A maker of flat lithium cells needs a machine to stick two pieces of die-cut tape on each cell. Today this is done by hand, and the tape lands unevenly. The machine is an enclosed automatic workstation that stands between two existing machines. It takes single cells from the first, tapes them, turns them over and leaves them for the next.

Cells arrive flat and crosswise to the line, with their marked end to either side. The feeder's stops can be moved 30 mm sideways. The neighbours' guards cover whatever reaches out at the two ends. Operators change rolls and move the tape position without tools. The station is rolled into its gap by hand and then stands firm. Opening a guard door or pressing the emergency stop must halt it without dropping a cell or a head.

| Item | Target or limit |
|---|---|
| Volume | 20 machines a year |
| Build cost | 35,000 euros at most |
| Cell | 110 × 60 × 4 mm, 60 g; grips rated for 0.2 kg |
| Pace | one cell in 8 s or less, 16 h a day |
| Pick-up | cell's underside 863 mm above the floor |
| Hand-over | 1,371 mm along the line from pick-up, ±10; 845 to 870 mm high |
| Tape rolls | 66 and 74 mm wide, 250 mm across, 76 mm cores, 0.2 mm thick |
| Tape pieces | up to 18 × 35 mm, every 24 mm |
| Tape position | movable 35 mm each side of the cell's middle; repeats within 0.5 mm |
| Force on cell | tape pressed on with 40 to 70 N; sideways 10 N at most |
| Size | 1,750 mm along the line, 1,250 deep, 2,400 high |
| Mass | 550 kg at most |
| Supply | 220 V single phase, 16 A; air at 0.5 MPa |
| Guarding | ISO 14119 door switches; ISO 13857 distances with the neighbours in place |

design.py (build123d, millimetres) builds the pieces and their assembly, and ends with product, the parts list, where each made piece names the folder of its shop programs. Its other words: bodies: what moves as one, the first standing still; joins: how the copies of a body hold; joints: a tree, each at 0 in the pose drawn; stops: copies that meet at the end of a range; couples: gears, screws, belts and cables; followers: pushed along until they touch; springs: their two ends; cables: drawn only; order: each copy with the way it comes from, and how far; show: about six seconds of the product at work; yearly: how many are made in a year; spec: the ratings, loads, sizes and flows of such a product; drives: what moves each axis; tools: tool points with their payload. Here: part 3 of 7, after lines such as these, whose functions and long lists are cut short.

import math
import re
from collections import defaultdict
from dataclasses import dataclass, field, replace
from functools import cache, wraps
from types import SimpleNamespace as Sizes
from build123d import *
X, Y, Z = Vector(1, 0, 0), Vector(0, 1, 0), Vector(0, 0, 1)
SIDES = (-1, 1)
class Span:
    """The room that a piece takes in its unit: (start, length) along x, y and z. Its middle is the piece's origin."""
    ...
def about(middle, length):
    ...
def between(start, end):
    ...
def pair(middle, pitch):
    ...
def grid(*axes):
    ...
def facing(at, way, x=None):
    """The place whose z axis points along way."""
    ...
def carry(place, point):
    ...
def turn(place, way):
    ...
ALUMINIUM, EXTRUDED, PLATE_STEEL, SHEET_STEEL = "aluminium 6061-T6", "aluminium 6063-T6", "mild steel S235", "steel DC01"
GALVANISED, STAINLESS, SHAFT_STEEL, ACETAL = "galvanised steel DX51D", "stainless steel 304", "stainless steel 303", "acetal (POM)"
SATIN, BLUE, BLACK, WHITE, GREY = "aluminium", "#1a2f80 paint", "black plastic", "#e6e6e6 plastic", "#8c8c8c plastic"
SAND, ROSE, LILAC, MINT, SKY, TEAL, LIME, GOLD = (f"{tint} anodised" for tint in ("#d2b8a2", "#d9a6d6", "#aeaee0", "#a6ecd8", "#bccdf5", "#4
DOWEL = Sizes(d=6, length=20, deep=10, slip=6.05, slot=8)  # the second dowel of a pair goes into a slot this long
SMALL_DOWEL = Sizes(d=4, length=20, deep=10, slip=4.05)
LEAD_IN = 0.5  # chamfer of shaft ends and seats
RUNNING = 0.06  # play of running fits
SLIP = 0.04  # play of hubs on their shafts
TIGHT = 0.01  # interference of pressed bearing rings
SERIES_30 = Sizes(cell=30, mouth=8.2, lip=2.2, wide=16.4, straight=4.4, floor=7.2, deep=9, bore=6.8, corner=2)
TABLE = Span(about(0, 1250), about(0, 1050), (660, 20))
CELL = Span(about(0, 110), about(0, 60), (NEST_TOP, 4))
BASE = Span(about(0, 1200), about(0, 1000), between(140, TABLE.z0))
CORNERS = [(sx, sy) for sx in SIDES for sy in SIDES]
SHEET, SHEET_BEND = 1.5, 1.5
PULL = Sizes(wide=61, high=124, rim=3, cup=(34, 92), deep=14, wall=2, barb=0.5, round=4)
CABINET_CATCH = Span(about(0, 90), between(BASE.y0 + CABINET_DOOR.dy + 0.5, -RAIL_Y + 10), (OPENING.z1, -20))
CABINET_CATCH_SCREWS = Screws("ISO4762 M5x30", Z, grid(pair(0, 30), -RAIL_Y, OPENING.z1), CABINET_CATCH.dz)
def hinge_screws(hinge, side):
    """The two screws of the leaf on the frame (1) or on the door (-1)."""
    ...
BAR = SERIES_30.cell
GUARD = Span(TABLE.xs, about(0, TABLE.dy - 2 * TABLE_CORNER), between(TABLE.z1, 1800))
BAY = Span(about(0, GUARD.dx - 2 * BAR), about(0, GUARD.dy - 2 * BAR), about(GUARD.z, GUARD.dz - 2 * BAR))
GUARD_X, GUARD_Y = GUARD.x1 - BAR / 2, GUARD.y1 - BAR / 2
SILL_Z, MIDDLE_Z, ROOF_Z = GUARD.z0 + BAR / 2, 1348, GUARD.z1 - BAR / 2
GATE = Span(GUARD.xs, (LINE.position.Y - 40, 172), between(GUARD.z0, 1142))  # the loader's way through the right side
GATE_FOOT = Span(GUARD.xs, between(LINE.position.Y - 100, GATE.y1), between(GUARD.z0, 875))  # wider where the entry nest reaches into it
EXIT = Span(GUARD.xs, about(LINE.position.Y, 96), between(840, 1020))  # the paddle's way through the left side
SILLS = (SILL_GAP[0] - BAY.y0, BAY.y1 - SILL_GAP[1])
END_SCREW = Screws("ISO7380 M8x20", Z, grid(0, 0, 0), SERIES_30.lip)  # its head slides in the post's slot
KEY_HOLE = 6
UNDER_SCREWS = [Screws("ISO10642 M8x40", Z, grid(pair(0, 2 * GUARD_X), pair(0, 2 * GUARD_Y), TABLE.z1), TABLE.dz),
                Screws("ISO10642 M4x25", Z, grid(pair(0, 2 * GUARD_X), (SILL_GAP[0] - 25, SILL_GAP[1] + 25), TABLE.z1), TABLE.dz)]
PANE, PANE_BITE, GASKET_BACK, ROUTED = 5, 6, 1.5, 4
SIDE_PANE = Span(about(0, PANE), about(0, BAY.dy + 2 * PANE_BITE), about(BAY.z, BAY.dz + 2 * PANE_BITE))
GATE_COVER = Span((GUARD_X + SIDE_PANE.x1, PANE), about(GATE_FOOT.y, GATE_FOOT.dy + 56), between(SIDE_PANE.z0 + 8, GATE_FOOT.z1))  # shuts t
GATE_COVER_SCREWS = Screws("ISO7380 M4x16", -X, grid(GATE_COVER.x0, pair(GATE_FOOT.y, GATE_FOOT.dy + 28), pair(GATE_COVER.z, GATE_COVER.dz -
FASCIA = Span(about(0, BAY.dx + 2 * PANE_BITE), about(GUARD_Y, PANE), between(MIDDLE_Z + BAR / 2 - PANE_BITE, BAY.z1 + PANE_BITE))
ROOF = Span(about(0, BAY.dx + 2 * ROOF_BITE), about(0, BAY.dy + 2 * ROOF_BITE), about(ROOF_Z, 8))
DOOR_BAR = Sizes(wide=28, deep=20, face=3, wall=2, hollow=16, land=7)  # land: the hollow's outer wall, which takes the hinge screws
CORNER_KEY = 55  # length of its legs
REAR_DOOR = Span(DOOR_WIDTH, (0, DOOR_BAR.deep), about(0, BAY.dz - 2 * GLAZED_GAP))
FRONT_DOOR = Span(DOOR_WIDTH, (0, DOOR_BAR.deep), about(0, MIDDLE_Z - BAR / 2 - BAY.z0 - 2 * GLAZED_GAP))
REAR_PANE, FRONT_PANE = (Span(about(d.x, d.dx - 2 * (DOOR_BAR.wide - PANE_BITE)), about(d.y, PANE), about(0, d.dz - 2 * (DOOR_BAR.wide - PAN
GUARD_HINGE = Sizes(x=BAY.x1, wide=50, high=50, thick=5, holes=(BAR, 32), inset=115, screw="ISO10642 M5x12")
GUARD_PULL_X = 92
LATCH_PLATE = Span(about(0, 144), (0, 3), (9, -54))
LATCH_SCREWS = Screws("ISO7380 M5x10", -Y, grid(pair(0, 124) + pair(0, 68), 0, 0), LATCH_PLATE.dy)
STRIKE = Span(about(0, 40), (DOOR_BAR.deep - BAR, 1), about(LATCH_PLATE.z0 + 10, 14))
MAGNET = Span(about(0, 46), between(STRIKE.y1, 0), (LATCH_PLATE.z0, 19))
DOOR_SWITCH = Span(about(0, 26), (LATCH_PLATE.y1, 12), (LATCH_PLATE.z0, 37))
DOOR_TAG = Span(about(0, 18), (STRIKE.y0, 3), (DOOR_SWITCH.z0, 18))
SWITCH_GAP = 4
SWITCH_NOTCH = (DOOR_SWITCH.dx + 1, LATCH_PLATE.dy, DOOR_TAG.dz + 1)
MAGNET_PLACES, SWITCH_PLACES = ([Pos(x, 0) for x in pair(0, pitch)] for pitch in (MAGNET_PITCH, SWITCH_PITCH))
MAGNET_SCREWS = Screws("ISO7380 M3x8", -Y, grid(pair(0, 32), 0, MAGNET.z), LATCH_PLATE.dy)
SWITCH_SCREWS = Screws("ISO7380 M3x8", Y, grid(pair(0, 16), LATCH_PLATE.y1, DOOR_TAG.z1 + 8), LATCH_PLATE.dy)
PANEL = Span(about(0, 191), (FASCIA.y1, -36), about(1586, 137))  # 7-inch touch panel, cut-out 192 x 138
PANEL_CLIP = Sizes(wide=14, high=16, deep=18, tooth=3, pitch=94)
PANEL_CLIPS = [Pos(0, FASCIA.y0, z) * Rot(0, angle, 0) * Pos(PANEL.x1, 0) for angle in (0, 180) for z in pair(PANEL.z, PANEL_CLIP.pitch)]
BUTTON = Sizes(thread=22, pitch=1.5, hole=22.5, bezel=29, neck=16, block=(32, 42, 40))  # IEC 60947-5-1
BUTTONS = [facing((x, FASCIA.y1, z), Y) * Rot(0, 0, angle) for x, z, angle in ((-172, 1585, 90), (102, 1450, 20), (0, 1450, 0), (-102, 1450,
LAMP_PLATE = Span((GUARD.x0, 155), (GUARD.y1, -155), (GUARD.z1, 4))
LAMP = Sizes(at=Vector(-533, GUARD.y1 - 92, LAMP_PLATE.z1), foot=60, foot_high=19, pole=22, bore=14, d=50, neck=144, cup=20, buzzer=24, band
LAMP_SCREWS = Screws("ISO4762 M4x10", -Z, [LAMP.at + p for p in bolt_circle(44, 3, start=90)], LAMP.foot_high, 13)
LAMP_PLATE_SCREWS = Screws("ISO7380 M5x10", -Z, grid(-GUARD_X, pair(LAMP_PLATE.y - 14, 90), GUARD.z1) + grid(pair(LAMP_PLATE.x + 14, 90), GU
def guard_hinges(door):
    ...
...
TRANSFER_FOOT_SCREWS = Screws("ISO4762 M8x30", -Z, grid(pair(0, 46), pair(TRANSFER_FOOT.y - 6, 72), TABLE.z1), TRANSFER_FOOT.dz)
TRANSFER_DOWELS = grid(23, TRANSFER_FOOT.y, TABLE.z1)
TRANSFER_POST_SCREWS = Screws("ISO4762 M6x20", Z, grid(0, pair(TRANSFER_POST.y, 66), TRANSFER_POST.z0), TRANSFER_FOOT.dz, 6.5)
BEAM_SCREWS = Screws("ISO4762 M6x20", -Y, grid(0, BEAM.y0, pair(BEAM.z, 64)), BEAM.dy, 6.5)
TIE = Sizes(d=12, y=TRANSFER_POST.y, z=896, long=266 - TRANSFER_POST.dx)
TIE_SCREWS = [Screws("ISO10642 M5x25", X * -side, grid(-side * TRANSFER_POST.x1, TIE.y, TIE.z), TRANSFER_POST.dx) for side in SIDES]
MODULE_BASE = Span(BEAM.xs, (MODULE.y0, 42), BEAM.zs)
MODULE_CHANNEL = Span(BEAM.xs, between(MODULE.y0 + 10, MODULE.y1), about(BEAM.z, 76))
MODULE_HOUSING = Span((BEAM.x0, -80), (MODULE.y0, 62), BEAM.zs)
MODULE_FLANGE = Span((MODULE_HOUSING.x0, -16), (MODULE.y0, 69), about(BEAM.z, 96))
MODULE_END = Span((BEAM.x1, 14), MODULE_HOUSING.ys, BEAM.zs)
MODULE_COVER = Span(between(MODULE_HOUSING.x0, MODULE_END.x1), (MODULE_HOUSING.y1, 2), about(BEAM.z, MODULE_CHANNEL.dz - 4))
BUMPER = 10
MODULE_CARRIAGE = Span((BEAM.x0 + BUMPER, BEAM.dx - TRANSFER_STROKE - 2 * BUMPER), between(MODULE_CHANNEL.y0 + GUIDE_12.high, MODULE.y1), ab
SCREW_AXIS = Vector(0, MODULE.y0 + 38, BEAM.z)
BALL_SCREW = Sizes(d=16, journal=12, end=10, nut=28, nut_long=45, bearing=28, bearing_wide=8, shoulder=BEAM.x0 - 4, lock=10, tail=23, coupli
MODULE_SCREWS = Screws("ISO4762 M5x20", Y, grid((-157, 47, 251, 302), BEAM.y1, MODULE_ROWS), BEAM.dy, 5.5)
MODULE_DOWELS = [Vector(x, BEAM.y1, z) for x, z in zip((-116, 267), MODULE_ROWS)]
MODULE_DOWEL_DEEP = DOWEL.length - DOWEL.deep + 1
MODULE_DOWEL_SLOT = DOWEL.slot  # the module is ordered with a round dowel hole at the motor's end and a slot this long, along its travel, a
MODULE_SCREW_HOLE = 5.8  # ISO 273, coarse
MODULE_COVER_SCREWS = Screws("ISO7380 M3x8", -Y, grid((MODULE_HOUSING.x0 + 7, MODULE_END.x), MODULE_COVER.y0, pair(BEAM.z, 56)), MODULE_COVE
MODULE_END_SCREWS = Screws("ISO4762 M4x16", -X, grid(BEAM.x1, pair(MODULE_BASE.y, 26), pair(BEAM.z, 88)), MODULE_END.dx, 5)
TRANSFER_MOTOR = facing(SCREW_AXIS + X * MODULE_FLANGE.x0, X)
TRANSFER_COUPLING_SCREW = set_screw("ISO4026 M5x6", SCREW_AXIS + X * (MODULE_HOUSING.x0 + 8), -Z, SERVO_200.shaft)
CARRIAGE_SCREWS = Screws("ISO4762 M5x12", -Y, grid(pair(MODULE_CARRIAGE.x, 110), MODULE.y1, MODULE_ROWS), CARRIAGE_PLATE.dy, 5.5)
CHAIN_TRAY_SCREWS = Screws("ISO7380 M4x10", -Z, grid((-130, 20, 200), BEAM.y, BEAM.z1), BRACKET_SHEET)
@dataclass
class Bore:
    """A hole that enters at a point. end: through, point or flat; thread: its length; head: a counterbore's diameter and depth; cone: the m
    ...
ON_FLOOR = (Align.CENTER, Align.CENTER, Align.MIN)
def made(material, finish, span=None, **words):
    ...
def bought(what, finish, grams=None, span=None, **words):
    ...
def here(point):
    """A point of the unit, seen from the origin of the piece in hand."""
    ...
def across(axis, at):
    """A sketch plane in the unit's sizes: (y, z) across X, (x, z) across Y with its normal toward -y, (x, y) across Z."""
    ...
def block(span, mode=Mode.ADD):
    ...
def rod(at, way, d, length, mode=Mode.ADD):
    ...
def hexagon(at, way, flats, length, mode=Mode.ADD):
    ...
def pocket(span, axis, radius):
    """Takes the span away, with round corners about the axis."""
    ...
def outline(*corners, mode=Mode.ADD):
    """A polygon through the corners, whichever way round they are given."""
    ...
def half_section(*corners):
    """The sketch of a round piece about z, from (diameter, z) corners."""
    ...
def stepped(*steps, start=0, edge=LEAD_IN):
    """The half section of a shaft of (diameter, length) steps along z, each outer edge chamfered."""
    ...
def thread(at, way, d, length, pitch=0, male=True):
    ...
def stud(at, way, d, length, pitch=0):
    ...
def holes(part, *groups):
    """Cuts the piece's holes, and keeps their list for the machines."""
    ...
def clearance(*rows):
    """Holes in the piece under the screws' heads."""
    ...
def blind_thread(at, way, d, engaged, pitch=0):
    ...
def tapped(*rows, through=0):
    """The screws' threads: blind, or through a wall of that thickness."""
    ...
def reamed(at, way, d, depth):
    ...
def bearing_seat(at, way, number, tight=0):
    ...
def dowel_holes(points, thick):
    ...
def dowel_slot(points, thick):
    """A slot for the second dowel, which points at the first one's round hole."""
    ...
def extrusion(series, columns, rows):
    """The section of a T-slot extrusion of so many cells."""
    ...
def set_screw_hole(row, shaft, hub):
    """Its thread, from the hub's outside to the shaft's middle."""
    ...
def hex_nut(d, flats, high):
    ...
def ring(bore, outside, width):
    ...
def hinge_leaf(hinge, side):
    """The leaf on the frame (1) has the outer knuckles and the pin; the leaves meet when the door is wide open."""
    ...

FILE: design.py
def recessed_pull(panel):
    """It snaps into a panel of that thickness, whose outer face is y = 0."""
    p = PULL
    wide, high = p.cup
    with BuildPart() as part:
        with BuildSketch(Plane.XZ):
            RectangleRounded(p.wide, p.high, 2)
        extrude(amount=p.rim)
        with BuildSketch(Plane.XZ):
            RectangleRounded(wide, high, p.round)
        extrude(amount=-p.deep)
        with BuildSketch():
            for side in SIDES:
                outline((side * wide / 2, panel), (side * (wide / 2 + p.barb), panel), (side * wide / 2, panel + 4))
        extrude(amount=10, both=True)
        pocket(Span(about(0, wide - 2 * p.wall), between(-p.rim, p.deep - p.wall), about(0, high - 2 * p.wall)), Y, p.round - 1)
    return part.part


@bought("snap-in recessed pull 61 x 124 for 1.5 mm sheet", "#a9aebb plastic", 35, material="ABS")
def make_cabinet_pull():
    return recessed_pull(SHEET)


@bought("double magnetic catch, 2 x 40 N", BLACK, 60, CABINET_CATCH)
def make_cabinet_catch():
    c = CABINET_CATCH
    with BuildPart() as part:
        Box(*c.size)
        for side in SIDES:
            block(Span((side * c.x1, -side * 28), between(c.y0, BASE.y0 + SHEET), (c.z0, 12)))
        holes(part, clearance(CABINET_CATCH_SCREWS))
    return part.part


# ---- Guard
@made(EXTRUDED, SATIN)
def make_guard_post():
    keys = [(X, SILL_Z), (Y, SILL_Z), (X, MIDDLE_Z), (X, ROOF_Z), (Y, ROOF_Z)]
    with BuildPart() as part:
        extrude(extrusion(SERIES_30, 1, 1), GUARD.dz)
        holes(part, blind_thread((0, 0, 0), Z, UNDER_SCREWS[0].d, UNDER_SCREWS[0].length - TABLE.dz), [Bore(Z * (z - GUARD.z0) - way * BAR / 2, way, KEY_HOLE, BAR) for way, z in keys])
    return part.part


def rail_ends(length, count):
    return [END_SCREW, END_SCREW.moved(facing(Z * length, -Z))][:count]


def guard_rail(length, ends):
    with BuildPart() as part:
        extrude(extrusion(SERIES_30, 1, 1), length)
        holes(part, tapped(*rail_ends(length, ends)))
    return part.part


@made(EXTRUDED, SATIN)
def make_guard_long_rail():
    return guard_rail(BAY.dx, 2)


@made(EXTRUDED, SATIN)
def make_guard_side_rail():
    return guard_rail(BAY.dy, 2)


@made(EXTRUDED, SATIN)
def make_guard_short_sill():
    return guard_rail(SILLS[0], 1)


@made(EXTRUDED, SATIN)
def make_guard_long_sill():
    return guard_rail(SILLS[1], 1)


def side_pane(windows, *bores):
    with BuildPart() as part:
        Box(*SIDE_PANE.size)
        for window in windows:
            pocket(window, X, 3 * ROUTED)
        if bores:
            holes(part, *bores)
    return part.part


@made("PC", "clear", SIDE_PANE)
def make_left_pane():
    return side_pane([EXIT])


@made("PC", "clear", SIDE_PANE)
def make_right_pane():
    return side_pane([GATE, GATE_FOOT], clearance(GATE_COVER_SCREWS.moved(Pos(-GUARD_X - PANE, 0))))


@made("PC", "clear", GATE_COVER)
def make_gate_cover():
    with BuildPart() as part:
        Box(*GATE_COVER.size)
        fillet(part.edges().filter_by(Axis.X), ROUTED)
        holes(part, clearance(GATE_COVER_SCREWS))
    return part.part


@made("PC", "clear", FASCIA)
def make_fascia():
    with BuildPart() as part:
        Box(*FASCIA.size)
        pocket(Span(about(PANEL.x, PANEL.dx + 1), FASCIA.ys, about(PANEL.z, PANEL.dz + 1)), Y, ROUTED)
        holes(part, [Bore(place.position, -Y, BUTTON.hole, PANE) for place in BUTTONS])
    return part.part


@made("PC", "clear", ROOF)
def make_roof():
    with BuildPart() as part:
        Box(*ROOF.size)
        for sx, sy in CORNERS:
            pocket(Span(about(sx * GUARD_X, BAR + 4), about(sy * GUARD_Y, BAR + 4), ROOF.zs), Z, ROUTED)
        pocket(Span(about(0, LATCH_PLATE.dx + 8), about(BAY.y0 - 8, BAR), ROOF.zs), Z, ROUTED)
        holes(part, Bore((LAMP.at.X, LAMP.at.Y, ROOF.z1), -Z, LAMP.bore, ROOF.dz))
    return part.part


def gasket(pane, gap=None):
    """A U-strip round the pane's edge, with a lip on each side. Its 2 mm walls are drawn as the slot's mouth squeezes them, by 20%."""
    with BuildPart() as part:
        Box(*[SERIES_30.mouth if size == PANE else size + 2 * GASKET_BACK for size in pane.size])
        Box(*[SERIES_30.mouth + 2 * GASKET_BACK if size == PANE else size - 2 * PANE_BITE for size in pane.size])
        Box(*[BAR if size == PANE else size - 2 * (PANE_BITE + GASKET_BACK) for size in pane.size], mode=Mode.SUBTRACT)
        Box(*pane.size, mode=Mode.SUBTRACT)
        if gap:
            block(gap, Mode.SUBTRACT)
    return part.part


@bought("glazing U-strip for slot 8, 3.9 m", "black rubber", 150, SIDE_PANE, material="rubber EPDM")
def make_side_gasket():
    return gasket(SIDE_PANE, GATE)


@bought("glazing U-strip for slot 8, 3.3 m", "black rubber", 125, FASCIA, material="rubber EPDM")
def make_fascia_gasket():
    return gasket(FASCIA)


@bought("glazing U-strip for slot 8, 3.1 m", "black rubber", 120, REAR_PANE, material="rubber EPDM")
def make_rear_door_gasket():
    return gasket(REAR_PANE)


@bought("glazing U-strip for slot 8, 2.3 m", "black rubber", 85, FRONT_PANE, material="rubber EPDM")
def make_front_door_gasket():
    return gasket(FRONT_PANE)


def door_bar(length, hinges=()):
    """A mitred bar along z. Its outer edge is x = 0, its outer face y = 0, and its glazing slot opens toward -x."""
    b = DOOR_BAR
    inside = b.deep - 2 * b.face
    with BuildPart() as part:
        with BuildSketch():
            Rectangle(b.wide, b.deep, align=(Align.MAX, Align.MIN))
            with Locations((-b.wall, b.land)):
                Rectangle(b.hollow, b.deep - b.land - b.face, align=(Align.MAX, Align.MIN), mode=Mode.SUBTRACT)
            for start, wide, deep in ((2 * b.wall + b.hollow, PANE_BITE, inside), (b.wide - b.wall, b.wall, SERIES_30.mouth)):
                with Locations((-start, b.deep / 2)):
                    Rectangle(wide, deep, align=(Align.MAX, Align.CENTER), mode=Mode.SUBTRACT)
        extrude(amount=length / 2, both=True)
        for end in SIDES:
            split(bisect_by=Plane(origin=Z * (end * length / 2), z_dir=X - Z * end))
        if hinges:
            holes(part, tapped(*[hinge_screws(GUARD_HINGE, -1).moved(Pos(-REAR_DOOR.x1, 0) * place) for place in hinges], through=b.land))
    return part.part


@made(EXTRUDED, SATIN)
def make_door_rail():
    return door_bar(REAR_DOOR.dx)


@made(EXTRUDED, SATIN)
def make_rear_hinge_stile():
    return door_bar(REAR_DOOR.dz, guard_hinges(REAR_DOOR))


@made(EXTRUDED, SATIN)
def make_rear_shutting_stile():
    return door_bar(REAR_DOOR.dz)


@made(EXTRUDED, SATIN)
def make_front_hinge_stile():
    return door_bar(FRONT_DOOR.dz, guard_hinges(FRONT_DOOR))


@made(EXTRUDED, SATIN)
def make_front_shutting_stile():
    return door_bar(FRONT_DOOR.dz)

@bought("crimping corner key 16 x 10", SATIN, 35, material=EXTRUDED)
def make_corner_key():
    b = DOOR_BAR
    with BuildPart() as part:
        for wide, high in ((CORNER_KEY, b.hollow), (b.hollow, CORNER_KEY)):
            block(Span((-b.wall, -wide), between(b.land, b.deep - b.face), (-b.wall, -high)))
    return part.part


def door_pane(pane):
    with BuildPart() as part:
        Box(*pane.size)
        pocket(Span(about(GUARD_PULL_X, PULL.cup[0] + 0.2), pane.ys, about(0, PULL.cup[1] + 0.2)), Y, PULL.round)
    return part.part


@made("PC", "clear", REAR_PANE)
def make_rear_door_pane():
    return door_pane(REAR_PANE)


@made("PC", "clear", FRONT_PANE)
def make_front_door_pane():
    return door_pane(FRONT_PANE)


@bought("snap-in recessed pull 61 x 124 for 5 mm panes", "#a0a0a0 plastic", 35, material="ABS")
def make_guard_pull():
    return recessed_pull(PANE)


@bought("zinc hinge 50 x 50", "#9c9c9c paint", 40, material="zinc")
def make_guard_hinge_frame_leaf():
    return hinge_leaf(GUARD_HINGE, 1)


@bought("zinc hinge 50 x 50", "#9c9c9c paint", 38, material="zinc")
def make_guard_hinge_door_leaf():
    return hinge_leaf(GUARD_HINGE, -1)


@made(STAINLESS, "stainless steel", LATCH_PLATE)
def make_latch_plate():
    with BuildPart() as part:
        Box(*LATCH_PLATE.size)
        fillet(part.edges().filter_by(Axis.Y), 2)
        with Locations(here((0, LATCH_PLATE.y, DOOR_TAG.z))), Locations(SWITCH_PLACES):
            Box(*SWITCH_NOTCH, mode=Mode.SUBTRACT)
        holes(part, clearance(LATCH_SCREWS, *[MAGNET_SCREWS.moved(p) for p in MAGNET_PLACES], *[SWITCH_SCREWS.moved(p) for p in SWITCH_PLACES]))
    return part.part


@bought("magnetic catch 40 N", "#555555 plastic", 22, MAGNET)
def make_door_magnet():
    with BuildPart() as part:
        Box(*MAGNET.size)
        holes(part, tapped(MAGNET_SCREWS))
    return part.part


@bought("self-adhesive steel strike 40 x 14", "zinc steel", 4, STRIKE, material=SHEET_STEEL)
def make_door_strike():
    with BuildPart() as part:
        Box(*STRIKE.size)
    return part.part


@bought("coded tag 18 x 18 for the door's safety switch, self-adhesive", "#e0c020 plastic", 2, DOOR_TAG, material="PBT-GF30")
def make_door_tag():
    with BuildPart() as part:
        Box(*DOOR_TAG.size)
        fillet(part.edges().filter_by(Axis.Y), 2)
    return part.part


@bought("coded RFID safety switch 24 V, two self-testing channels, for series connection (ISO 14119 type 4)", BLACK, 30, DOOR_SWITCH)
def make_door_switch():
    s = DOOR_SWITCH
    with BuildPart() as part:
        Box(*s.size)
        block(Span(s.xs, between(DOOR_TAG.y1 + SWITCH_GAP, s.y0), DOOR_TAG.zs))  # reading head
        holes(part, tapped(SWITCH_SCREWS))
    return part.part


@bought("touch panel 7 inch, 24 V 8 W", GREY, 600, PANEL)
def make_touch_panel():
    p, c = PANEL, PANEL_CLIP
    with BuildPart() as part:
        Box(*p.size)
        fillet(part.edges().filter_by(Axis.Y), ROUTED)
        block(Span(about(p.x, p.dx + 9), (p.y1, 6), about(p.z, p.dz + 7)))
        block(Span(about(p.x, 154), (p.y1 + 5, 1), about(p.z, 86)), Mode.SUBTRACT)  # screen
        block(Span(about(p.x, p.dx - 14), (p.y0, 2), about(p.z, p.dz - 18)), Mode.SUBTRACT)
        block(Span((-77, 32), (p.y0, 12), (p.z0, 72)), Mode.SUBTRACT)  # plug bay
        block(Span((-73, 24), (p.y0 + 2, 10), (p.z0 + 46, 26)))  # D-sub 9 plug
        block(Span((58, 22), (p.y0, 5), (p.z + 28, 16)), Mode.SUBTRACT)  # DIP switch well
        for place in PANEL_CLIPS:
            x, y, z = carry(place, (-c.tooth / 2, 4 - c.deep, 0))
            block(Span(about(x, c.tooth), about(y, 8), about(z, c.high / 2)), Mode.SUBTRACT)
    return part.part


@bought("panel clip with jack screw", GREY, 6)
def make_panel_clip():
    c = PANEL_CLIP
    with BuildPart() as part:
        block(Span((0, c.wide), (-c.deep, 8), about(0, c.high)))
        block(Span((0, -c.tooth), (-c.deep, 8), about(0, c.high / 2)))
        rod((c.wide / 2, 0, 0), -Y, 6, c.deep + 6)
    return part.part


def push_button(*head):
    with BuildPart() as part:
        revolve(half_section((BUTTON.bezel, 0), (BUTTON.bezel, 8), *head), Axis.Z)
        stud((0, 0, 0), -Z, BUTTON.thread, BUTTON.neck, BUTTON.pitch)
    return part.part


@bought("emergency stop button 22 mm, latching mushroom head", "#c81e1e plastic", 40)
def make_emergency_stop():
    return push_button((20, 9), (20, 18), (38, 18), (38, 25), (26, 30))


@bought("push button 22 mm, green", "#1e9e3c plastic", 20)
def make_start_button():
    return push_button((24, 10), (22, 10), (22, 13))


@bought("push button 22 mm, red", "#c81e1e plastic", 20)
def make_stop_button():
    return push_button((24, 10), (22, 10), (22, 13))


@bought("push button 22 mm, yellow", "#e0c020 plastic", 20)
def make_reset_button():
    return push_button((24, 10), (22, 10), (22, 13))


@bought("contact block 24 V 3 A with mounting ring", GREY, 30)
def make_contact_block():
    wide, high, deep = BUTTON.block
    with BuildPart() as part:
        block(Span(about(0, wide), about(0, high), (-PANE, -deep)))
        chamfer(part.edges().filter_by(Axis.Z), 6)
        block(Span(about(0, 1.5), about(0, high), (-PANE - deep, 20)), Mode.SUBTRACT)
        holes(part, Bore(Z * -PANE, -Z, BUTTON.thread, BUTTON.neck, "flat", BUTTON.neck, BUTTON.pitch))
    return part.part


@made(STAINLESS, "stainless steel", LAMP_PLATE)
def make_lamp_plate():
    with BuildPart() as part:
        Box(*LAMP_PLATE.size)
        fillet(part.edges().filter_by(Axis.Z), 3)
        holes(part, clearance(LAMP_PLATE_SCREWS), tapped(LAMP_SCREWS, through=LAMP_PLATE.dz), Bore(LAMP.at, -Z, 2 * LAMP.bore, LAMP_PLATE.dz))  # the lamp's foot and the roof keep the lead off this edge
    return part.part


TOWER_LAMP = "LED tower lamp 50 mm, three tiers with buzzer, 24 V 4 W"


@bought(TOWER_LAMP, WHITE, 160)
def make_lamp_pole():
    t = LAMP
    with BuildPart() as part:
        revolve(stepped((t.foot, t.foot_high), (t.pole + 5, 12), (t.pole, t.neck - t.foot_high - 12), (t.d, t.cup), edge=1.5), Axis.Z)
        holes(part, clearance(LAMP_SCREWS.moved(Pos(-t.at))), Bore((0, 0, 0), Z, t.bore, t.neck, "flat"))
    return part.part


@bought(TOWER_LAMP, BLACK, 30)
def make_lamp_buzzer():
    with BuildPart() as part:
        Cylinder(LAMP.d / 2, LAMP.buzzer, align=ON_FLOOR)
        with Locations(Z * LAMP.buzzer / 2), PolarLocations(LAMP.d / 2, 10):
            Box(8, 5, LAMP.buzzer - 8, mode=Mode.SUBTRACT)
    return part.part


@bought(TOWER_LAMP, WHITE, 8)
def make_lamp_band():
    with BuildPart() as part:
        revolve(stepped((LAMP.d + 1, LAMP.band)), Axis.Z)
    return part.part


@bought(TOWER_LAMP, "#10d020 plastic", 35)
def make_green_tier():
    return ring(LAMP.d - 6, LAMP.d, LAMP.lens)


@bought(TOWER_LAMP, "#e6dc10 plastic", 35)
def make_yellow_tier():
    return ring(LAMP.d - 6, LAMP.d, LAMP.lens)


@bought(TOWER_LAMP, "#e01010 plastic", 35)
def make_red_tier():
    return ring(LAMP.d - 6, LAMP.d, LAMP.lens)


@bought(TOWER_LAMP, WHITE, 10)
def make_lamp_cap():
    with BuildPart() as part:
        Cylinder(LAMP.d / 2, LAMP.cap, align=ON_FLOOR)
        fillet(part.edges().sort_by(Axis.Z)[-1], 4)
    return part.part


# ---- Catalogue units
def rail_section(guide, play=0):
    half, high = guide.rail[0] / 2 + play, guide.rail[1]
    side = [(half, 0), (half, 0.5 * high), (half - 0.15 * high, 0.65 * high), (half, 0.8 * high), (half, high + play)]
    with BuildSketch(Plane.YZ) as section:
        outline(*side, *[(-u, v) for u, v in side[::-1]])
    return section.sketch


def guide_rail(guide, length):
    with BuildPart() as part:
        extrude(rail_section(guide), length / 2, both=True)
        holes(part, clearance(rail_screws(guide, length)))
    return part.part


def guide_block(guide):
    g = guide
    with BuildPart() as part:
        block(Span(about(0, 0.7 * g.long), about(0, g.wide), between(g.under, g.high)))
        block(Span(about(0, g.long), about(0, g.wide - 1), between(g.under, g.high - 0.5)))  # end seals
        extrude(rail_section(g, RUNNING / 2), g.long, both=True, mode=Mode.SUBTRACT)
        holes(part, [Bore(p, -Z, g.d, g.deep, "flat", g.deep) for p in grid(pair(0, g.holes[1]), pair(0, g.holes[0]), g.high)])
    return part.part


def slide_bores(s):
    return grid(pair(0, s.wide / 2), (s.table + 1 - s.thick) / 2, 0)


def slide_way(s, play=0):
    face = s.table + 1 - s.thick
    with BuildSketch() as section:
        outline((-4 - play, face), (4 + play, face), (7 + play, face - 4 - play), (-7 - play, face - 4 - play))
    return section.sketch


def slide_body(s, adjuster=False):
    with BuildPart() as part:
        block(Span(about(0, s.wide), (0, s.table + 1 - s.thick), (0, s.long)))
        extrude(slide_way(s), s.long)
        for side in SIDES:
            block(Span((side * s.wide / 2, -side * 3), (-4, -4), (0, s.long - 22)), Mode.SUBTRACT)  # groove for the reed switches
        for p in slide_bores(s):
            rod(p, Z, s.bore / 2, 6, Mode.SUBTRACT)
            rod(p + Z * 6, Z, s.bore, s.stroke + s.bore, Mode.SUBTRACT)
        if adjuster:
            block(Span((-s.wide / 2, 32), (-2, -18), (s.long, 7)))
            hexagon((8 - s.wide / 2, -11, s.long + 7), Z, 12, 4)
            rod((8 - s.wide / 2, -11, s.long), Z, 8, 18)  # shock absorber M8
        holes(part, [Bore(p, -Y, s.d, 3 * s.d, "flat", 3 * s.d) for p in slide_back(s)])
    return part.part


def slide_table(s):
    with BuildPart() as part:
        block(Span(about(0, s.wide), (-s.thick, s.table), between(-1, s.long)))
        extrude(slide_way(s, RUNNING / 2).moved(Pos(0, 0, -1)), s.long + 1, mode=Mode.SUBTRACT)
        block(Span(about(0, s.wide), (-0.5, 0.5 - s.thick), (-1, -s.plate)))
        for p in slide_bores(s):
            rod(p - Z, Z, s.bore / 2 - RUNNING, s.stroke + 7)
            rod(p + Z * (6 + s.stroke), Z, s.bore - RUNNING, s.bore)
        holes(part, [Bore(p, Y, s.d, s.table, thread=s.table) for p in slide_face(s)], [Bore(p, Z, s.d, s.plate, thread=s.plate) for p in slide_end(s)])
    return part.part


def cylinder_barrel(c, nose):
    with BuildPart() as part:
        revolve(stepped((c.caps, END_CAP), (c.barrel, c.long - 2 * END_CAP), (c.caps, END_CAP)), Axis.Z)
        stud((0, 0, 0), -Z, c.nose, nose, NOSE_PITCH)
        for z in pair(c.long / 2, c.long - END_CAP):
            rod(Z * z, Y, FITTING.d, c.caps / 2 + FITTING.high)  # speed controllers
        rod(Z * END_CAP, Z, c.bore, c.stroke + PISTON, Mode.SUBTRACT)
        rod(Z * END_CAP, -Z, c.rod + RUNNING, END_CAP + nose, Mode.SUBTRACT)
    return part.part


def cylinder_piston(c):
    """Drawn in."""
    with BuildPart() as part:
        rod(Z * (END_CAP + c.stroke), Z, c.bore - RUNNING, PISTON)
        rod(Z * (END_CAP + c.stroke), -Z, c.rod, END_CAP + c.stroke + c.reach - c.threaded)
        stud(Z * -c.reach, Z, c.thread, c.threaded, c.pitch)
    return part.part


def floating_joint(c):
    f = FLOATING
    with BuildPart() as part:
        hexagon((0, 0, 0), Z, 10, 5)
        rod(Z * 5, Z, f.d, f.long - 13)
        hexagon(Z * f.long, -Z, 14, 8)
        stud((0, 0, 0), -Z, f.stud, f.engaged)
        holes(part, Bore(Z * f.long, -Z, c.thread, f.engaged + 2, "flat", f.engaged + 2, c.pitch))
    return part.part


def motor_room(long, shaft, rotor):
    revolve(half_section((shaft + RUNNING, 6 - long), (shaft + RUNNING, 12 - long), (rotor + 1, 12 - long), (rotor + 1, -10), (shaft + RUNNING, -10), (shaft + RUNNING, 5)), Axis.Z, mode=Mode.SUBTRACT)


def motor_rotor(long, shaft, rotor, out):
    revolve(stepped((shaft, 5 + RUNNING), (rotor, long - 22 - 2 * RUNNING), (shaft, 10 + RUNNING + out), start=7 - long), Axis.Z)


def servo_case(size):
    s = SERVO
    with BuildPart() as part:
        block(Span(about(0, s.side), about(0, s.side), between(-s.flange, -size.long)))
        chamfer(part.edges().filter_by(Axis.Z), 16)
        chamfer(part.edges().group_by(Axis.Z)[0], 2)
        with BuildSketch(Plane.XY.offset(s.encoder - size.long)):
            Rectangle(s.side, s.side)
            Circle(s.side / 2 - 1, mode=Mode.SUBTRACT)
        extrude(amount=1, mode=Mode.SUBTRACT)  # seam of the encoder's cap
        with BuildSketch():
            RectangleRounded(s.side, s.side, 4)
        extrude(amount=-s.flange)
        rod((0, 0, 0), Z, s.pilot - SLIP, s.pilot_high)
        for z in (10, 53):
            rod((0, -s.side / 2, z - size.long), -Y, 14, 8)  # encoder and power plugs
            rod((0, -s.side / 2, z - size.long), -Y, 9, 24)
        motor_room(size.long - s.encoder, size.shaft, 30)
        holes(part, clearance(SERVO_SCREWS))
    return part.part


def stepper_stack(s, front=0):
    """End caps, laminations and socket, from that z backward."""
    with BuildSketch(Plane.XY.offset(front)) as section:
        Rectangle(s.side, s.side)
        chamfer(section.vertices(), 3)
    extrude(section.sketch, -s.long)
    with Locations(Z * (front - s.long / 2)), PolarLocations(s.side * 0.68, 4, 45):
        Box(6, 20, s.long - 22, mode=Mode.SUBTRACT)  # corners of the lamination stack
    block(Span(about(0, 14), (-s.side / 2, -5), (front + 4 - s.long, 7)))  # socket


def stepper_case(s, d):
    with BuildPart() as part:
        stepper_stack(s)
        rod((0, 0, 0), Z, s.pilot - SLIP, 2)
        motor_room(s.long, s.shaft, 0.55 * s.side)
        holes(part, [Bore(p, -Z, d, 2 * d, "flat", 2 * d) for p in stepper_holes(s)])
    return part.part


def stepper_rotor(s):
    with BuildPart() as part:
        motor_rotor(s.long, s.shaft, 0.55 * s.side, s.shaft_long)
    return part.part


def suction_cup(cup):
    """It hangs under z = 0."""
    with BuildPart() as part:
        revolve(half_section((4, 4 - cup.high), (cup.d - 2, -cup.high), (cup.d, -cup.high), (cup.d, 1.5 - cup.high), (13, 5.5 - cup.high), (13, -4)), Axis.Z)
        hexagon((0, 0, 0), -Z, 12, 4)
        stud((0, 0, 0), Z, AIR_PORT, PORT_DEEP)
        Hole(AIR_BORE / 2)
    return part.part


@bought("flat suction cup 30 mm, NBR, M5 stem", "black rubber", 9)
def make_suction_cup_30():
    return suction_cup(CUP_30)


@bought("flat suction cup 25 mm, NBR, M5 stem", "black rubber", 7)
def make_suction_cup_25():
    return suction_cup(CUP_25)


@bought("push-in swivel elbow M5 for 6 mm tube", "#303030 plastic", 5)
def make_elbow_fitting():
    f = FITTING
    with BuildPart() as part:
        stud((0, 0, 0), -Z, AIR_PORT, PORT_DEEP)
        hexagon((0, 0, 0), Z, 8, 4)
        rod(Z * 4, Z, f.d - 1, f.high)
        rod((-f.d / 2, 0, f.high), X, f.d, f.reach + f.d / 2)
        rod(Z * -PORT_DEEP, Z, AIR_BORE, PORT_DEEP + f.high, Mode.SUBTRACT)
        rod((-2, 0, f.high), X, 6, f.reach + 2, Mode.SUBTRACT)
    return part.part


@bought("push-in straight fitting M5 for 4 mm tube", "steel", 4)
def make_straight_fitting():
    with BuildPart() as part:
        stud((0, 0, 0), -Z, AIR_PORT, PORT_DEEP)
        hexagon((0, 0, 0), Z, 8, 6)
        rod((0, 0, 0), Z, 7.8, FITTING.reach)
        rod(Z * 6, Z, 4, FITTING.reach, Mode.SUBTRACT)
        Hole(AIR_BORE / 2)
    return part.part


def banjo_filter(d, high, stand_off):
    """It stands upright beside the face x = 0."""
    with BuildPart() as part:
        with Locations(X * (stand_off + d / 2)):
            Cylinder(d / 2 - 1, high)
            with Locations(Z * (high / 2 - 3), Z * (3 - high / 2)):
                Cylinder(d / 2, 6)
        rod((0, 0, 0), X, 9, stand_off + d / 2)
        stud((0, 0, 0), -X, AIR_PORT, PORT_DEEP)
        rod(X * -PORT_DEEP, X, AIR_BORE, PORT_DEEP + stand_off + d / 2, Mode.SUBTRACT)
        rod((stand_off + d / 2, 0, -3), Z, 6, high, Mode.SUBTRACT)
    return part.part


def pressure_switch():
    s = PRESSURE_SWITCH
    with BuildPart() as part:
        block(s)
        fillet(part.edges().filter_by(Axis.Y), 2)
        block(Span(about(0, 24), (s.y1, -0.6), (s.z, 12)), Mode.SUBTRACT)  # display
        for x in (-9, 0, 9):
            rod((x, s.y1, s.z0 + 7), Y, 5, 1)
        block(Span(about(0, s.dx - 4), (s.y0, -2), (0, s.z1 - 2)))
        block(Span(about(0, s.dx - 4), between(-5, s.y0), (0, PRESSURE_SCREWS.thick)))
        holes(part, clearance(PRESSURE_SCREWS))
    return part.part


@bought("digital vacuum switch 24 V on its angle bracket, white", WHITE, 45)
def make_pressure_switch():
    return pressure_switch()


@bought("digital vacuum switch 24 V on its angle bracket, blue", "#2a2ac8 plastic", 45)
def make_loader_pressure_switch():
    return pressure_switch()


@bought("diffuse photoelectric sensor 24 V", BLACK, 15, EYE)
def make_photo_eye():
    with BuildPart() as part:
        Box(*EYE.size)
        chamfer(part.edges().filter_by(Axis.X), 1.5)
        rod((EYE.x, 0, EYE.z0), -Z, 6, 9)
        for y in pair(0, 8):
            rod((EYE.x, y, EYE.z1), -Z, 6, 0.5, Mode.SUBTRACT)  # lenses
        holes(part, clearance(EYE_SCREWS))
    return part.part


def pillar(length, top, tommy_at):
    """A round post that is screwed into its foot with a tommy bar."""
    p = PILLAR
    with BuildPart() as part:
        revolve(half_section((p.root, -p.stud_long), (p.stud, 1 - p.stud_long), (p.stud, -p.relief), (p.root, -p.relief), (p.root, 0), (p.d - 2 * LEAD_IN, 0),
                             (p.d, LEAD_IN), (p.d, length - LEAD_IN), (p.d - 2 * LEAD_IN, length)), Axis.Z)
        thread(Z * -p.stud_long, Z, p.stud, p.stud_long - p.relief)
        holes(part, blind_thread(Z * length, -Z, top.d, top.length - top.grip), Bore((0, -p.d / 2, tommy_at), Y, p.tommy, p.d))
    return part.part


@made("spring steel", "steel")
def make_pusher_spring():
    return ring(SPRING.outer - 2 * SPRING.wire, SPRING.outer, SPRING.fitted)


def cable_chain(radius, wide, lower, upper):
    """The bend lies about the origin, toward -x; the lower and the upper run reach so far toward +x."""
    c = CHAIN
    turns = round(math.pi * radius / c.pitch)
    pins = [Pos(k * c.pitch, side * radius) for side, run in ((-1, lower), (1, upper)) for k in range(1, int(run / c.pitch - 0.8) + 1)]
    pins += [Rot(0, 0, 180 * k / turns) * Pos(0, radius) for k in range(turns + 1)]
    with BuildPart() as part:
        for high, half, mode in ((c.high, wide / 2, Mode.ADD), (c.inside, wide / 2 - c.cheek, Mode.SUBTRACT)):
            with BuildSketch(Plane.XZ):
                with BuildLine():
                    Line((lower, -radius), (0, -radius))
                    ThreePointArc((0, -radius), (-radius, 0), (0, radius))
                    Line((0, radius), (upper, radius))
                trace(line_width=high)
            extrude(amount=half, both=True, mode=mode)
        with Locations([Plane.XZ.location * pin for pin in pins]):
            Box(0.55 * c.pitch, c.high + 6, wide - 2 * c.cheek, mode=Mode.SUBTRACT)  # windows between the cross bars
            with Locations(Z * wide / 2, Z * -wide / 2):
                Cylinder(4, 2, mode=Mode.SUBTRACT)
    return part.part


@bought("flat lithium cell 110 x 60 x 4, the workpiece", "#c8c8cc plastic", 60, CELL, prop=True)
def make_workpiece():
    with BuildPart() as part:
        Box(*CELL.size)
        fillet(part.edges().filter_by(Axis.Z), 2)
    return part.part


# ---- Fixture
@made(ALUMINIUM, SATIN, FIXTURE_FOOT)
def make_fixture_foot():
    with BuildPart() as part:
        Box(*FIXTURE_FOOT.size)
        chamfer(part.edges().filter_by(Axis.Z), 3)
        dowel_slot(FIXTURE_DOWELS, FIXTURE_FOOT.dz)
        holes(part, clearance(FIXTURE_FOOT_SCREWS, OPENER_MOUNT_SCREWS), dowel_holes(FIXTURE_DOWELS[:1], FIXTURE_FOOT.dz),
              [Bore(p, -Z, PILLAR.stud, FIXTURE_FOOT.dz, thread=FIXTURE_FOOT.dz) for p in FIXTURE_PILLARS])
    return part.part


@made(ALUMINIUM, SATIN)
def make_fixture_pillar():
    return pillar(FIXTURE_PLATE.z0 - FIXTURE_FOOT.z1, FIXTURE_PILLAR_SCREWS, FIXTURE_TOMMY)


@made(ALUMINIUM, MINT, FIXTURE_PLATE)
def make_fixture_plate():
    thick = FIXTURE_PLATE.dz
    with BuildPart() as part:
        Box(*FIXTURE_PLATE.size)
        holes(part, clearance(FIXTURE_PILLAR_SCREWS), tapped(NEST_SCREWS, through=thick), Bore(CELL_SENSOR.at, Z, CELL_SENSOR.thread, thick, thread=thick, pitch=CELL_SENSOR.pitch),
              tapped(*PUSHER_RAIL_SCREWS), [reamed(p, -Z, SMALL_DOWEL.d - TIGHT, thick) for p in NEST_DOWELS])
    return part.part


@made(ALUMINIUM, SKY, NEST)
def make_nest():
    wall = NEST_EDGE - STEM_SLOT.x1
    with BuildPart() as part:
        Box(*NEST.size)
        chamfer(part.edges().filter_by(Axis.Z), 3)
        for datum in DATUMS:
            block(datum)
        block(Span(about(-10, 12), NEST.ys, (NEST.z1, -3)), Mode.SUBTRACT)  # a groove to lift a cell out by
        with BuildSketch(across(Z, NEST.z0)), Locations([arm * Pos(STEM_SLOT.x, STEM_SLOT.y) for arm in PUSHER_ARMS.values()]):
            RectangleRounded(STEM_SLOT.dx, STEM_SLOT.dy, 3.5)
        extrude(amount=NEST.dz, mode=Mode.SUBTRACT)
        holes(part, clearance(NEST_SCREWS), Bore(CELL_SENSOR.at + Z * FIXTURE_PLATE.dz, Z, CELL_SENSOR.window, NEST.dz),
              tapped(*[PUSHER_PLUG.moved(arm) for arm in PUSHER_ARMS.values()], through=wall), [reamed(p + Z * NEST.dz, -Z, SMALL_DOWEL.slip, NEST.dz) for p in NEST_DOWELS])
    return part.part


@bought("reflective sensor M8 x 1, 24 V", "#d8d040 plastic", 20)
def make_cell_sensor():
    with BuildPart() as part:
        stud((0, 0, 0), Z, CELL_SENSOR.thread, CELL_SENSOR.long, CELL_SENSOR.pitch)
        hexagon((0, 0, 0), -Z, 13, 6)
        rod((0, 0, 0), -Z, 9, 22)
    return part.part


@made(ALUMINIUM, ROSE, OPENER_MOUNT)
def make_opener_mount():
    with BuildPart() as part:
        Box(*OPENER_MOUNT.size)
        holes(part, clearance(OPENER_SCREWS), tapped(OPENER_MOUNT_SCREWS))
    return part.part


GUIDED_CYLINDER = "three-rod guided air cylinder 12 x 20 with reed switches"


@bought(GUIDED_CYLINDER, SATIN, 190, OPENER)
def make_opener_cylinder():
    o = OPENER_SIZES
    with BuildPart() as part:
        Box(*OPENER.size)
        chamfer(part.edges().filter_by(Axis.Z), 1.5)
        rod((OPENER.x, OPENER.y, OPENER.z1), -Z, o.rod, 10, Mode.SUBTRACT)
        rod((OPENER.x, OPENER.y, OPENER.z1 - 10), -Z, o.bore, o.stroke + PISTON, Mode.SUBTRACT)
        holes(part, [Bore(p, -Z, o.guide, OPENER.dz) for p in grid(OPENER.x, pair(OPENER.y, o.guides), OPENER.z1)], tapped(OPENER_SCREWS))
    return part.part


@bought(GUIDED_CYLINDER, "steel", 90, OPENER_PLATE)
def make_opener_rods():
    o, out = OPENER_SIZES, OPENER_PLATE.z0 - OPENER.z1
    with BuildPart() as part:
        Box(*OPENER_PLATE.size)
        rod((OPENER.x, OPENER.y, OPENER_PLATE.z0), -Z, o.rod - RUNNING, out + 10)
        rod((OPENER.x, OPENER.y, OPENER.z1 - 10), -Z, o.bore - RUNNING, PISTON)
        for p in grid(OPENER.x, pair(OPENER.y, o.guides), OPENER_PLATE.z0):
            rod(p, -Z, o.guide - RUNNING, out + OPENER.dz - o.stroke)
        holes(part, tapped(CONE_SCREWS.moved(CONE_AT), through=OPENER_PLATE.dz))
    return part.part


@made(SHAFT_STEEL, "stainless steel")
def make_opener_cone():
    c = CONE
    with BuildPart() as part:
        revolve(half_section((c.flange - 2 * LEAD_IN, 0), (c.flange, LEAD_IN), (c.flange, c.flange_high), (c.d, c.flange_high), (c.d, c.slope[0]), (c.tip, c.slope[1]),
                             (c.tip, c.high - LEAD_IN), (c.tip - 2 * LEAD_IN, c.high)), Axis.Z)
        holes(part, clearance(CONE_SCREWS))
    return part.part


@bought("miniature rail MGN9 x 40", "steel", 15)
def make_pusher_rail():
    return guide_rail(GUIDE_9, PUSHER_RAIL_LENGTH)


@bought("ball guide block MGN9C", "steel", 16)
def make_pusher_block():
    return guide_block(GUIDE_9)


@made(ALUMINIUM, LIME, PUSHER_SLIDE)
def make_pusher_slide():
    s = PUSHER_SLIDE
    with BuildPart() as part:
        Box(*s.size)
        pocket(Span((STEM.x0, -s.dx), s.ys, (PUSHER_SEAT, s.dz)), Y, 4.5)
        holes(part, clearance(PUSHER_BLOCK_SCREWS), tapped(END_PUSHER_SCREWS), blind_thread((FOLLOWER_X, s.y0, FOLLOWER.z), Y, FOLLOWER.stud, 6),
              Bore((s.x1, ASIDE, NEST.z), -X, SPRING.seat, s.x1 - SPRING_FOOT.X, "flat"))
    return part.part


@bought("crowned cam follower 10 mm, M3 stud with distance collar", "steel", 6)
def make_cam_follower():
    with BuildPart() as part:
        revolve(stepped((6, PUSHER_SLIDE.y0 - FOLLOWER.wide / 2), (FOLLOWER.d, FOLLOWER.wide)), Axis.Z)
        stud((0, 0, 0), -Z, FOLLOWER.stud, 6)
    return part.part


def pusher(span, screws):
    with BuildPart() as part:
        Box(*span.size)
        fillet(part.edges().filter_by(Axis.Z), 2)
        holes(part, clearance(screws))
    return part.part


@made(ACETAL, "#8c8ce6 plastic", END_PUSHER)
def make_end_pusher():
    return pusher(END_PUSHER, END_PUSHER_SCREWS)


@made(ACETAL, "#8c8ce6 plastic", SIDE_PUSHER)
def make_side_pusher():
    return pusher(SIDE_PUSHER, SIDE_PUSHER_SCREWS)


# ---- Flip unit and exit shelf
@made(ALUMINIUM, SATIN, FLIP_FOOT)
def make_flip_foot():
    with BuildPart() as part:
        Box(*FLIP_FOOT.size)
        chamfer(part.edges().filter_by(Axis.Z), 3)
        dowel_slot(FLIP_DOWELS, FLIP_FOOT.dz)
        holes(part, clearance(FLIP_FOOT_SCREWS), dowel_holes(FLIP_DOWELS[:1], FLIP_FOOT.dz), [Bore(p, -Z, PILLAR.stud, FLIP_FOOT.dz, thread=FLIP_FOOT.dz) for p in FLIP_PILLARS])
    return part.part


@made(ALUMINIUM, "#e0c0c4 anodised")
def make_flip_pillar():
    return pillar(FLIP_PLATE.z0 - FLIP_FOOT.z1, FLIP_PILLAR_SCREWS, FLIP_TOMMY)


@made(ALUMINIUM, "#d6d6b0 anodised", FLIP_PLATE)
def make_flip_plate():
    with BuildPart() as part:
        Box(*FLIP_PLATE.size)
        holes(part, clearance(FLIP_PILLAR_SCREWS, FLIP_MOTOR_PLATE_SCREWS, PADDLE_REST_SCREWS, *[FLIP_BLOCK_SCREWS.moved(p) for p in FLIP_BLOCK_PLACES]), tapped(EYE_SCREWS.moved(FLIP_EYE)))
    return part.part


@made(ALUMINIUM, ROSE, FLIP_BLOCK)
def make_flip_bearing_block():
    with BuildPart() as part:
        Box(*FLIP_BLOCK.size)
        chamfer(part.edges().filter_by(Axis.Y).group_by(Axis.Z)[-1], 9)
        holes(part, bearing_seat(PIVOT + Y * FLIP_BLOCK.y0, Y, "6000"), Bore(PIVOT + Y * FLIP_BLOCK.y0, Y, 22, FLIP_BLOCK.dy),
              tapped(FLIP_BLOCK_SCREWS, HOME_SENSOR_SCREWS.moved(FLIP_BLOCK_PLACES[1])))
    return part.part


@made(ALUMINIUM, SAND, FLIP_MOTOR_PLATE)
def make_flip_motor_plate():
    with BuildPart() as part:
        Box(*FLIP_MOTOR_PLATE.size)
        chamfer(part.edges().filter_by(Axis.Y).group_by(Axis.Z)[-1], 3)
        holes(part, reamed(FLIP_MOTOR.position, -Y, STEPPER_57.pilot, FLIP_MOTOR_PLATE.dy), clearance(FLIP_MOTOR_SCREWS), tapped(FLIP_MOTOR_PLATE_SCREWS))
    return part.part


GEARED_STEPPER = "stepper motor 57 mm, 1.2 N m, 24 V 3 A, with planetary gearbox 5:1 and power-off brake 24 V 4 W"


@bought(GEARED_STEPPER, "#303030 paint", 1350)
def make_flip_motor():
    s, g, d = STEPPER_57, FLIP_GEAR, FLIP_MOTOR_SCREWS.d
    with BuildPart() as part:
        block(Span(about(0, s.side), about(0, s.side), (0, -g.flange)))
        chamfer(part.edges().filter_by(Axis.Z), 3)
        rod((0, 0, 0), Z, s.pilot - SLIP, 2)
        rod((0, 0, 0), -Z, g.d, g.long)
        stepper_stack(s, -g.long)
        rod(Z * -(g.long + s.long), -Z, g.brake_d, g.brake)
        motor_room(s.long, s.shaft, 0.55 * s.side)
        holes(part, [Bore(p, -Z, d, g.flange, thread=g.flange) for p in stepper_holes(s)])
    return part.part


@bought(GEARED_STEPPER, "steel", 180)
def make_flip_motor_rotor():
    return stepper_rotor(STEPPER_57)

@made(SHAFT_STEEL, "stainless steel")
def make_flip_shaft():
    s = FLIP_SHAFT
    with BuildPart() as part:
        revolve(stepped((s.seat, -FLIP_BLOCK.y0 - s.front), (s.d, 2 * FLIP_BLOCK.y0), (s.seat, FLIP_BLOCK.dy), (s.end, s.back - FLIP_BLOCK.y1), start=s.front), Axis.Z)
        holes(part, blind_thread(Z * s.front, Z, FLAG_SCREW.d, FLAG_SCREW.length - FLAG.dy))
    return part.part


@bought("Oldham coupling 20 x 25, bores 8 and 8, 2 N m", SATIN, 16)
def make_flip_coupling():
    c = FLIP_COUPLING
    with BuildPart() as part:
        revolve(stepped((c.d, 10), (c.d - 2, c.long - 20), (c.d, 10), start=c.start), Axis.Z)
        holes(part, Bore(Z * c.start, Z, FLIP_SHAFT.end + SLIP, c.long), [set_screw_hole(row.moved(facing(PIVOT, Y).inverse()), FLIP_SHAFT.end, c.d) for row in FLIP_COUPLING_SCREWS])
    return part.part


@made(ALUMINIUM, SATIN)
def make_coupling_guard():
    g, own = COUPLING_GUARD, facing(PIVOT, Y).inverse()
    with BuildPart() as part:
        rod(Z * FLIP_BLOCK.y1, Z, g.d, g.long)
        rod(Z * FLIP_BLOCK.y1, Z, g.d - 2 * g.wall, g.long, Mode.SUBTRACT)
        holes(part, [Bore(carry(own, (PIVOT.X, row.points[0].Y, PIVOT.Z + g.d / 2)), turn(own, -Z), g.key_hole, 2 * g.wall) for row in FLIP_COUPLING_SCREWS])
    return part.part


@made(ALUMINIUM, SATIN, PADDLE)
def make_paddle():
    p = PADDLE
    with BuildPart() as part:
        with BuildSketch(across(Y, p.y1)) as side:
            outline((p.x0, PIVOT.Z - PADDLE_HUB / 2), (PADDLE_NECK, p.z0), (p.x1, p.z0), (p.x1, p.z1), (p.x0 + PADDLE_HUB / 2, p.z1), (p.x0 + PADDLE_HUB / 2, PIVOT.Z + PADDLE_HUB / 2),
                    (p.x0 - PADDLE_HUB / 2, PIVOT.Z + PADDLE_HUB / 2), (p.x0 - PADDLE_HUB / 2, PIVOT.Z - PADDLE_HUB / 2))
            fillet([*side.vertices().group_by(Axis.X)[1], side.vertices().group_by(Axis.Y)[-2].sort_by(Axis.X)[0]], 8.5)
            fillet(side.vertices().group_by(Axis.X)[0], PADDLE_HUB / 3)
            chamfer(side.vertices().group_by(Axis.X)[-1].sort_by(Axis.Y)[0], p.dz - PADDLE_TIP.dz)
        extrude(amount=p.dy)
        block(PADDLE_WINDOW, Mode.SUBTRACT)
        holes(part, reamed(PIVOT + Y * p.y0, Y, FLIP_SHAFT.d + SLIP, p.dy), [set_screw_hole(row, FLIP_SHAFT.d, PADDLE_HUB) for row in PADDLE_SCREWS], tapped(PADDLE_TIP_SCREWS),
              [Bore((c.X, 0, p.z1), -Z, CUP_25.d + 3, p.z1 - c.Z, "flat") for c in PADDLE_CUPS], [Bore(c, -Z, AIR_PORT, c.Z - p.z0, thread=c.Z - p.z0) for c in PADDLE_CUPS])
    return part.part


@made(ACETAL, "#e8b8d0 plastic", PADDLE_TIP)
def make_paddle_tip():
    with BuildPart() as part:
        Box(*PADDLE_TIP.size)
        fillet(part.edges().filter_by(Axis.X), 2)
        holes(part, clearance(PADDLE_TIP_SCREWS))
    return part.part


@made(ALUMINIUM, SATIN, PADDLE_REST)
def make_paddle_rest():
    with BuildPart() as part:
        Box(*PADDLE_REST.size)
        holes(part, tapped(PADDLE_REST_SCREWS))
    return part.part


@made(STAINLESS, "stainless steel", FLAG)
def make_flip_flag():
    with BuildPart() as part:
        with BuildSketch(Plane.XZ):
            Circle(FLAG.dx / 2)
            Rectangle(FLAG.dx, FLAG.dz, align=(Align.CENTER, Align.MIN), mode=Mode.SUBTRACT)
            Circle(10)
        extrude(amount=FLAG.dy / 2, both=True)
        holes(part, clearance(FLAG_SCREW))
    return part.part


@bought("slot photo sensor 24 V", BLACK, 6, HOME_SENSOR)
def make_home_sensor():
    s = HOME_SENSOR
    with BuildPart() as part:
        Box(*s.size)
        for y in pair(FLAG.y, 9.5):
            block(Span((s.x0, -8), about(y, 4), s.zs))
        block(Span((s.x0, HOME_SENSOR_SCREWS.thick), about(-FLIP_BLOCK.y, FLIP_BLOCK.dy), (s.z0, -31)))
        holes(part, clearance(HOME_SENSOR_SCREWS))
    return part.part


@made(ALUMINIUM, SATIN, SHELF_FOOT)
def make_shelf_foot():
    with BuildPart() as part:
        Box(*SHELF_FOOT.size)
        chamfer(part.edges().filter_by(Axis.Z).group_by(Axis.X)[0], 8)
        holes(part, clearance(SHELF_FOOT_SCREWS, SHELF_POST_SCREWS))
    return part.part


@made(ALUMINIUM, LIME, SHELF_POST)
def make_shelf_post():
    with BuildPart() as part:
        Box(*SHELF_POST.size)
        holes(part, tapped(SHELF_POST_SCREWS, SHELF_SCREWS, EYE_SCREWS.moved(SHELF_EYE)))
    return part.part


@made(ALUMINIUM, "#7cbcbc anodised", SHELF)
def make_exit_shelf():
    with BuildPart() as part:
        Box(*SHELF.size)
        block(Span(SHELF.xs, about(0, SHELF_BED.dy + 4), between(SHELF_LEDGE, SHELF.z1)), Mode.SUBTRACT)
        pocket(SHELF_BED, Z, 9)
        holes(part, clearance(SHELF_SCREWS), Bore((SHELF_POST.x0 - EYE.x, 0, SHELF_FLOOR), -Z, EYE_WINDOW, SHELF_SCREWS.thick))
    return part.part


# ---- Transfer
@made(ALUMINIUM, SATIN, TRANSFER_FOOT)
def make_transfer_foot():
    with BuildPart() as part:
        Box(*TRANSFER_FOOT.size)
        chamfer(part.edges().filter_by(Axis.Z), 3)
        holes(part, clearance(TRANSFER_FOOT_SCREWS, TRANSFER_POST_SCREWS), dowel_holes(TRANSFER_DOWELS, TRANSFER_FOOT.dz))
    return part.part


@made(ALUMINIUM, "#d6b496 anodised", TRANSFER_POST)
def make_transfer_post():
    with BuildPart() as part:
        Box(*TRANSFER_POST.size)
        chamfer(part.edges().filter_by(Axis.X).group_by(Axis.Z)[-1].sort_by(Axis.Y)[0], TRANSFER_POST_SLOPE)
        holes(part, tapped(TRANSFER_POST_SCREWS, BEAM_SCREWS), clearance(*TIE_SCREWS))
    return part.part


@made(ALUMINIUM, ROSE)
def make_tie_rod():
    row = TIE_SCREWS[0]
    with BuildPart() as part:
        revolve(stepped((TIE.d, TIE.long)), Axis.Z)
        holes(part, [blind_thread(Z * z, way, row.d, row.length - row.grip) for z, way in ((0, Z), (TIE.long, -Z))])
    return part.part


@made(ALUMINIUM, SAND, BEAM)
def make_transfer_beam():
    with BuildPart() as part:
        Box(*BEAM.size)
        holes(part, [replace(bore, d=MODULE_SCREW_HOLE) for bore in clearance(MODULE_SCREWS)], clearance(*[BEAM_SCREWS.moved(place) for place in TRANSFER_POSTS]),
              tapped(CHAIN_TRAY_SCREWS), [reamed(p, -Y, DOWEL.d - TIGHT, BEAM.dy) for p in MODULE_DOWELS])
    return part.part


BALL_SCREW_MODULE = "ball screw module, lead 20, stroke 350, with two limit sensors"


@bought(BALL_SCREW_MODULE, SATIN, 2300, MODULE_BASE)
def make_module_base():
    near, far = MODULE_DOWELS
    with BuildPart() as part:
        Box(*MODULE_BASE.size)
        block(MODULE_CHANNEL, Mode.SUBTRACT)
        with BuildSketch(facing(here(far), Y)):
            SlotOverall(MODULE_DOWEL_SLOT, DOWEL.slip)
        extrude(amount=MODULE_DOWEL_DEEP, mode=Mode.SUBTRACT)
        holes(part, tapped(MODULE_SCREWS, MODULE_END_SCREWS), Bore(near, Y, DOWEL.slip, MODULE_DOWEL_DEEP, "flat"))
    return part.part


@bought(BALL_SCREW_MODULE, "steel", 330)
def make_module_rail():
    return guide_rail(GUIDE_12, BEAM.dx - 10)


@bought(BALL_SCREW_MODULE, "steel", 54)
def make_module_guide_block():
    return guide_block(GUIDE_12)


@bought(BALL_SCREW_MODULE, "#e4e4e4 anodised", 800, MODULE_HOUSING)
def make_module_bearing_housing():
    h, s = MODULE_HOUSING, BALL_SCREW
    start = SCREW_AXIS + X * h.x0
    with BuildPart() as part:
        Box(*h.size)
        for side in SIDES:
            block(Span(h.xs, (h.y0, 10), (h.z + side * h.dz / 2, -side * 23)), Mode.SUBTRACT)
        holes(part, Bore(start, X, s.d + 4, h.dx), Bore(start, X, s.bearing, s.shoulder - h.x0, "flat"), Bore(start, X, s.coupling + 10, s.shoulder - 2 * s.bearing_wide - h.x0, "flat"),
              Bore(TRANSFER_COUPLING_SCREW.points[0], Z, 10, h.dz / 2), tapped(replace(MODULE_COVER_SCREWS, points=MODULE_COVER_SCREWS.points[:2])))
    return part.part


@bought(BALL_SCREW_MODULE, "#e4e4e4 anodised", 190, MODULE_FLANGE)
def make_module_motor_flange():
    with BuildPart() as part:
        Box(*MODULE_FLANGE.size)
        chamfer(part.edges().filter_by(Axis.X), 3)
        holes(part, reamed(TRANSFER_MOTOR.position, X, SERVO.pilot, MODULE_FLANGE.dx), tapped(SERVO_SCREWS.moved(TRANSFER_MOTOR)))
    return part.part


@bought(BALL_SCREW_MODULE, "#e4e4e4 anodised", 240, MODULE_END)
def make_module_end_plate():
    e = MODULE_END
    with BuildPart() as part:
        Box(*e.size)
        block(Span((e.x1, 8), about(e.y, e.dy - 8), about(e.z, 56)))
        chamfer(part.edges().group_by(Axis.X)[-1], 4)
        holes(part, Bore(SCREW_AXIS + X * e.x0, X, BALL_SCREW.bearing, BALL_SCREW.bearing_wide, "flat"), Bore(SCREW_AXIS + X * e.x0, X, BALL_SCREW.d + 4, e.dx, "flat"),
              clearance(MODULE_END_SCREWS), tapped(replace(MODULE_COVER_SCREWS, points=MODULE_COVER_SCREWS.points[2:])))
    return part.part


@bought(BALL_SCREW_MODULE, SATIN, 250, MODULE_COVER)
def make_module_cover():
    c = MODULE_COVER
    with BuildPart() as part:
        Box(*c.size)
        for side in SIDES:
            block(Span(BEAM.xs, (c.y0, -3), (c.z + side * c.dz / 2, -side * c.dy)))
        holes(part, clearance(MODULE_COVER_SCREWS))
    return part.part


@bought(BALL_SCREW_MODULE, SATIN, 950, MODULE_CARRIAGE)
def make_module_carriage():
    c = MODULE_CARRIAGE
    with BuildPart() as part:
        Box(*c.size)
        block(Span(c.xs, between(MODULE_COVER.y0 - 4, c.y1), MODULE_CHANNEL.zs), Mode.SUBTRACT)
        for side in SIDES:
            block(Span(c.xs, between(c.y0, MODULE_BASE.y1 + 2), (c.z + side * c.dz / 2, -side * 12.5)), Mode.SUBTRACT)
        holes(part, Bore(SCREW_AXIS + X * c.x0, X, BALL_SCREW.d + 3, c.dx), Bore(SCREW_AXIS + X * c.x0, X, BALL_SCREW.nut, BALL_SCREW.nut_long, "flat"), tapped(CARRIAGE_SCREWS))
    return part.part


@bought(BALL_SCREW_MODULE, "steel", 150)
def make_module_ball_nut():
    return ring(BALL_SCREW.d + RUNNING, BALL_SCREW.nut, BALL_SCREW.nut_long)


@bought(BALL_SCREW_MODULE, "steel", 800)
def make_module_ball_screw():
    s = BALL_SCREW
    journal = 2 * s.bearing_wide + s.lock
    with BuildPart() as part:
        revolve(stepped((s.end, s.tail), (s.journal, journal + RUNNING), (s.d, BEAM.x1 - s.shoulder - 1), (s.journal, s.bearing_wide + 3), start=s.shoulder - journal - s.tail), Axis.Z)
    return part.part


@bought(BALL_SCREW_MODULE, "steel", 22)
def make_module_floating_bearing():
    return ring(BALL_SCREW.journal + RUNNING, BALL_SCREW.bearing, BALL_SCREW.bearing_wide)


@bought(BALL_SCREW_MODULE, "steel", 44)
def make_module_angular_bearing_pair():
    return ring(BALL_SCREW.journal + RUNNING, BALL_SCREW.bearing, 2 * BALL_SCREW.bearing_wide)


@bought(BALL_SCREW_MODULE, "blackened steel", 15)
def make_module_lock_nut():
    return hex_nut(BALL_SCREW.journal, 19, BALL_SCREW.lock - RUNNING)


@bought(BALL_SCREW_MODULE, SATIN, 50)
def make_module_coupling():
    s = BALL_SCREW
    start = MODULE_HOUSING.x0 + 2
    with BuildPart() as part:
        revolve(stepped((s.coupling, 14), (s.coupling - 6, 12), (s.coupling, 14), start=start), Axis.Z)
        holes(part, Bore(Z * start, Z, s.end, 40), Bore(Z * start, Z, SERVO_200.shaft + SLIP, 20, "flat"),
              set_screw_hole(TRANSFER_COUPLING_SCREW.moved(facing(SCREW_AXIS, X).inverse()), SERVO_200.shaft, s.coupling))
    return part.part


@bought(BALL_SCREW_MODULE, "#303030 plastic", 3)
def make_module_bumper():
    return ring(4, 12, BUMPER)
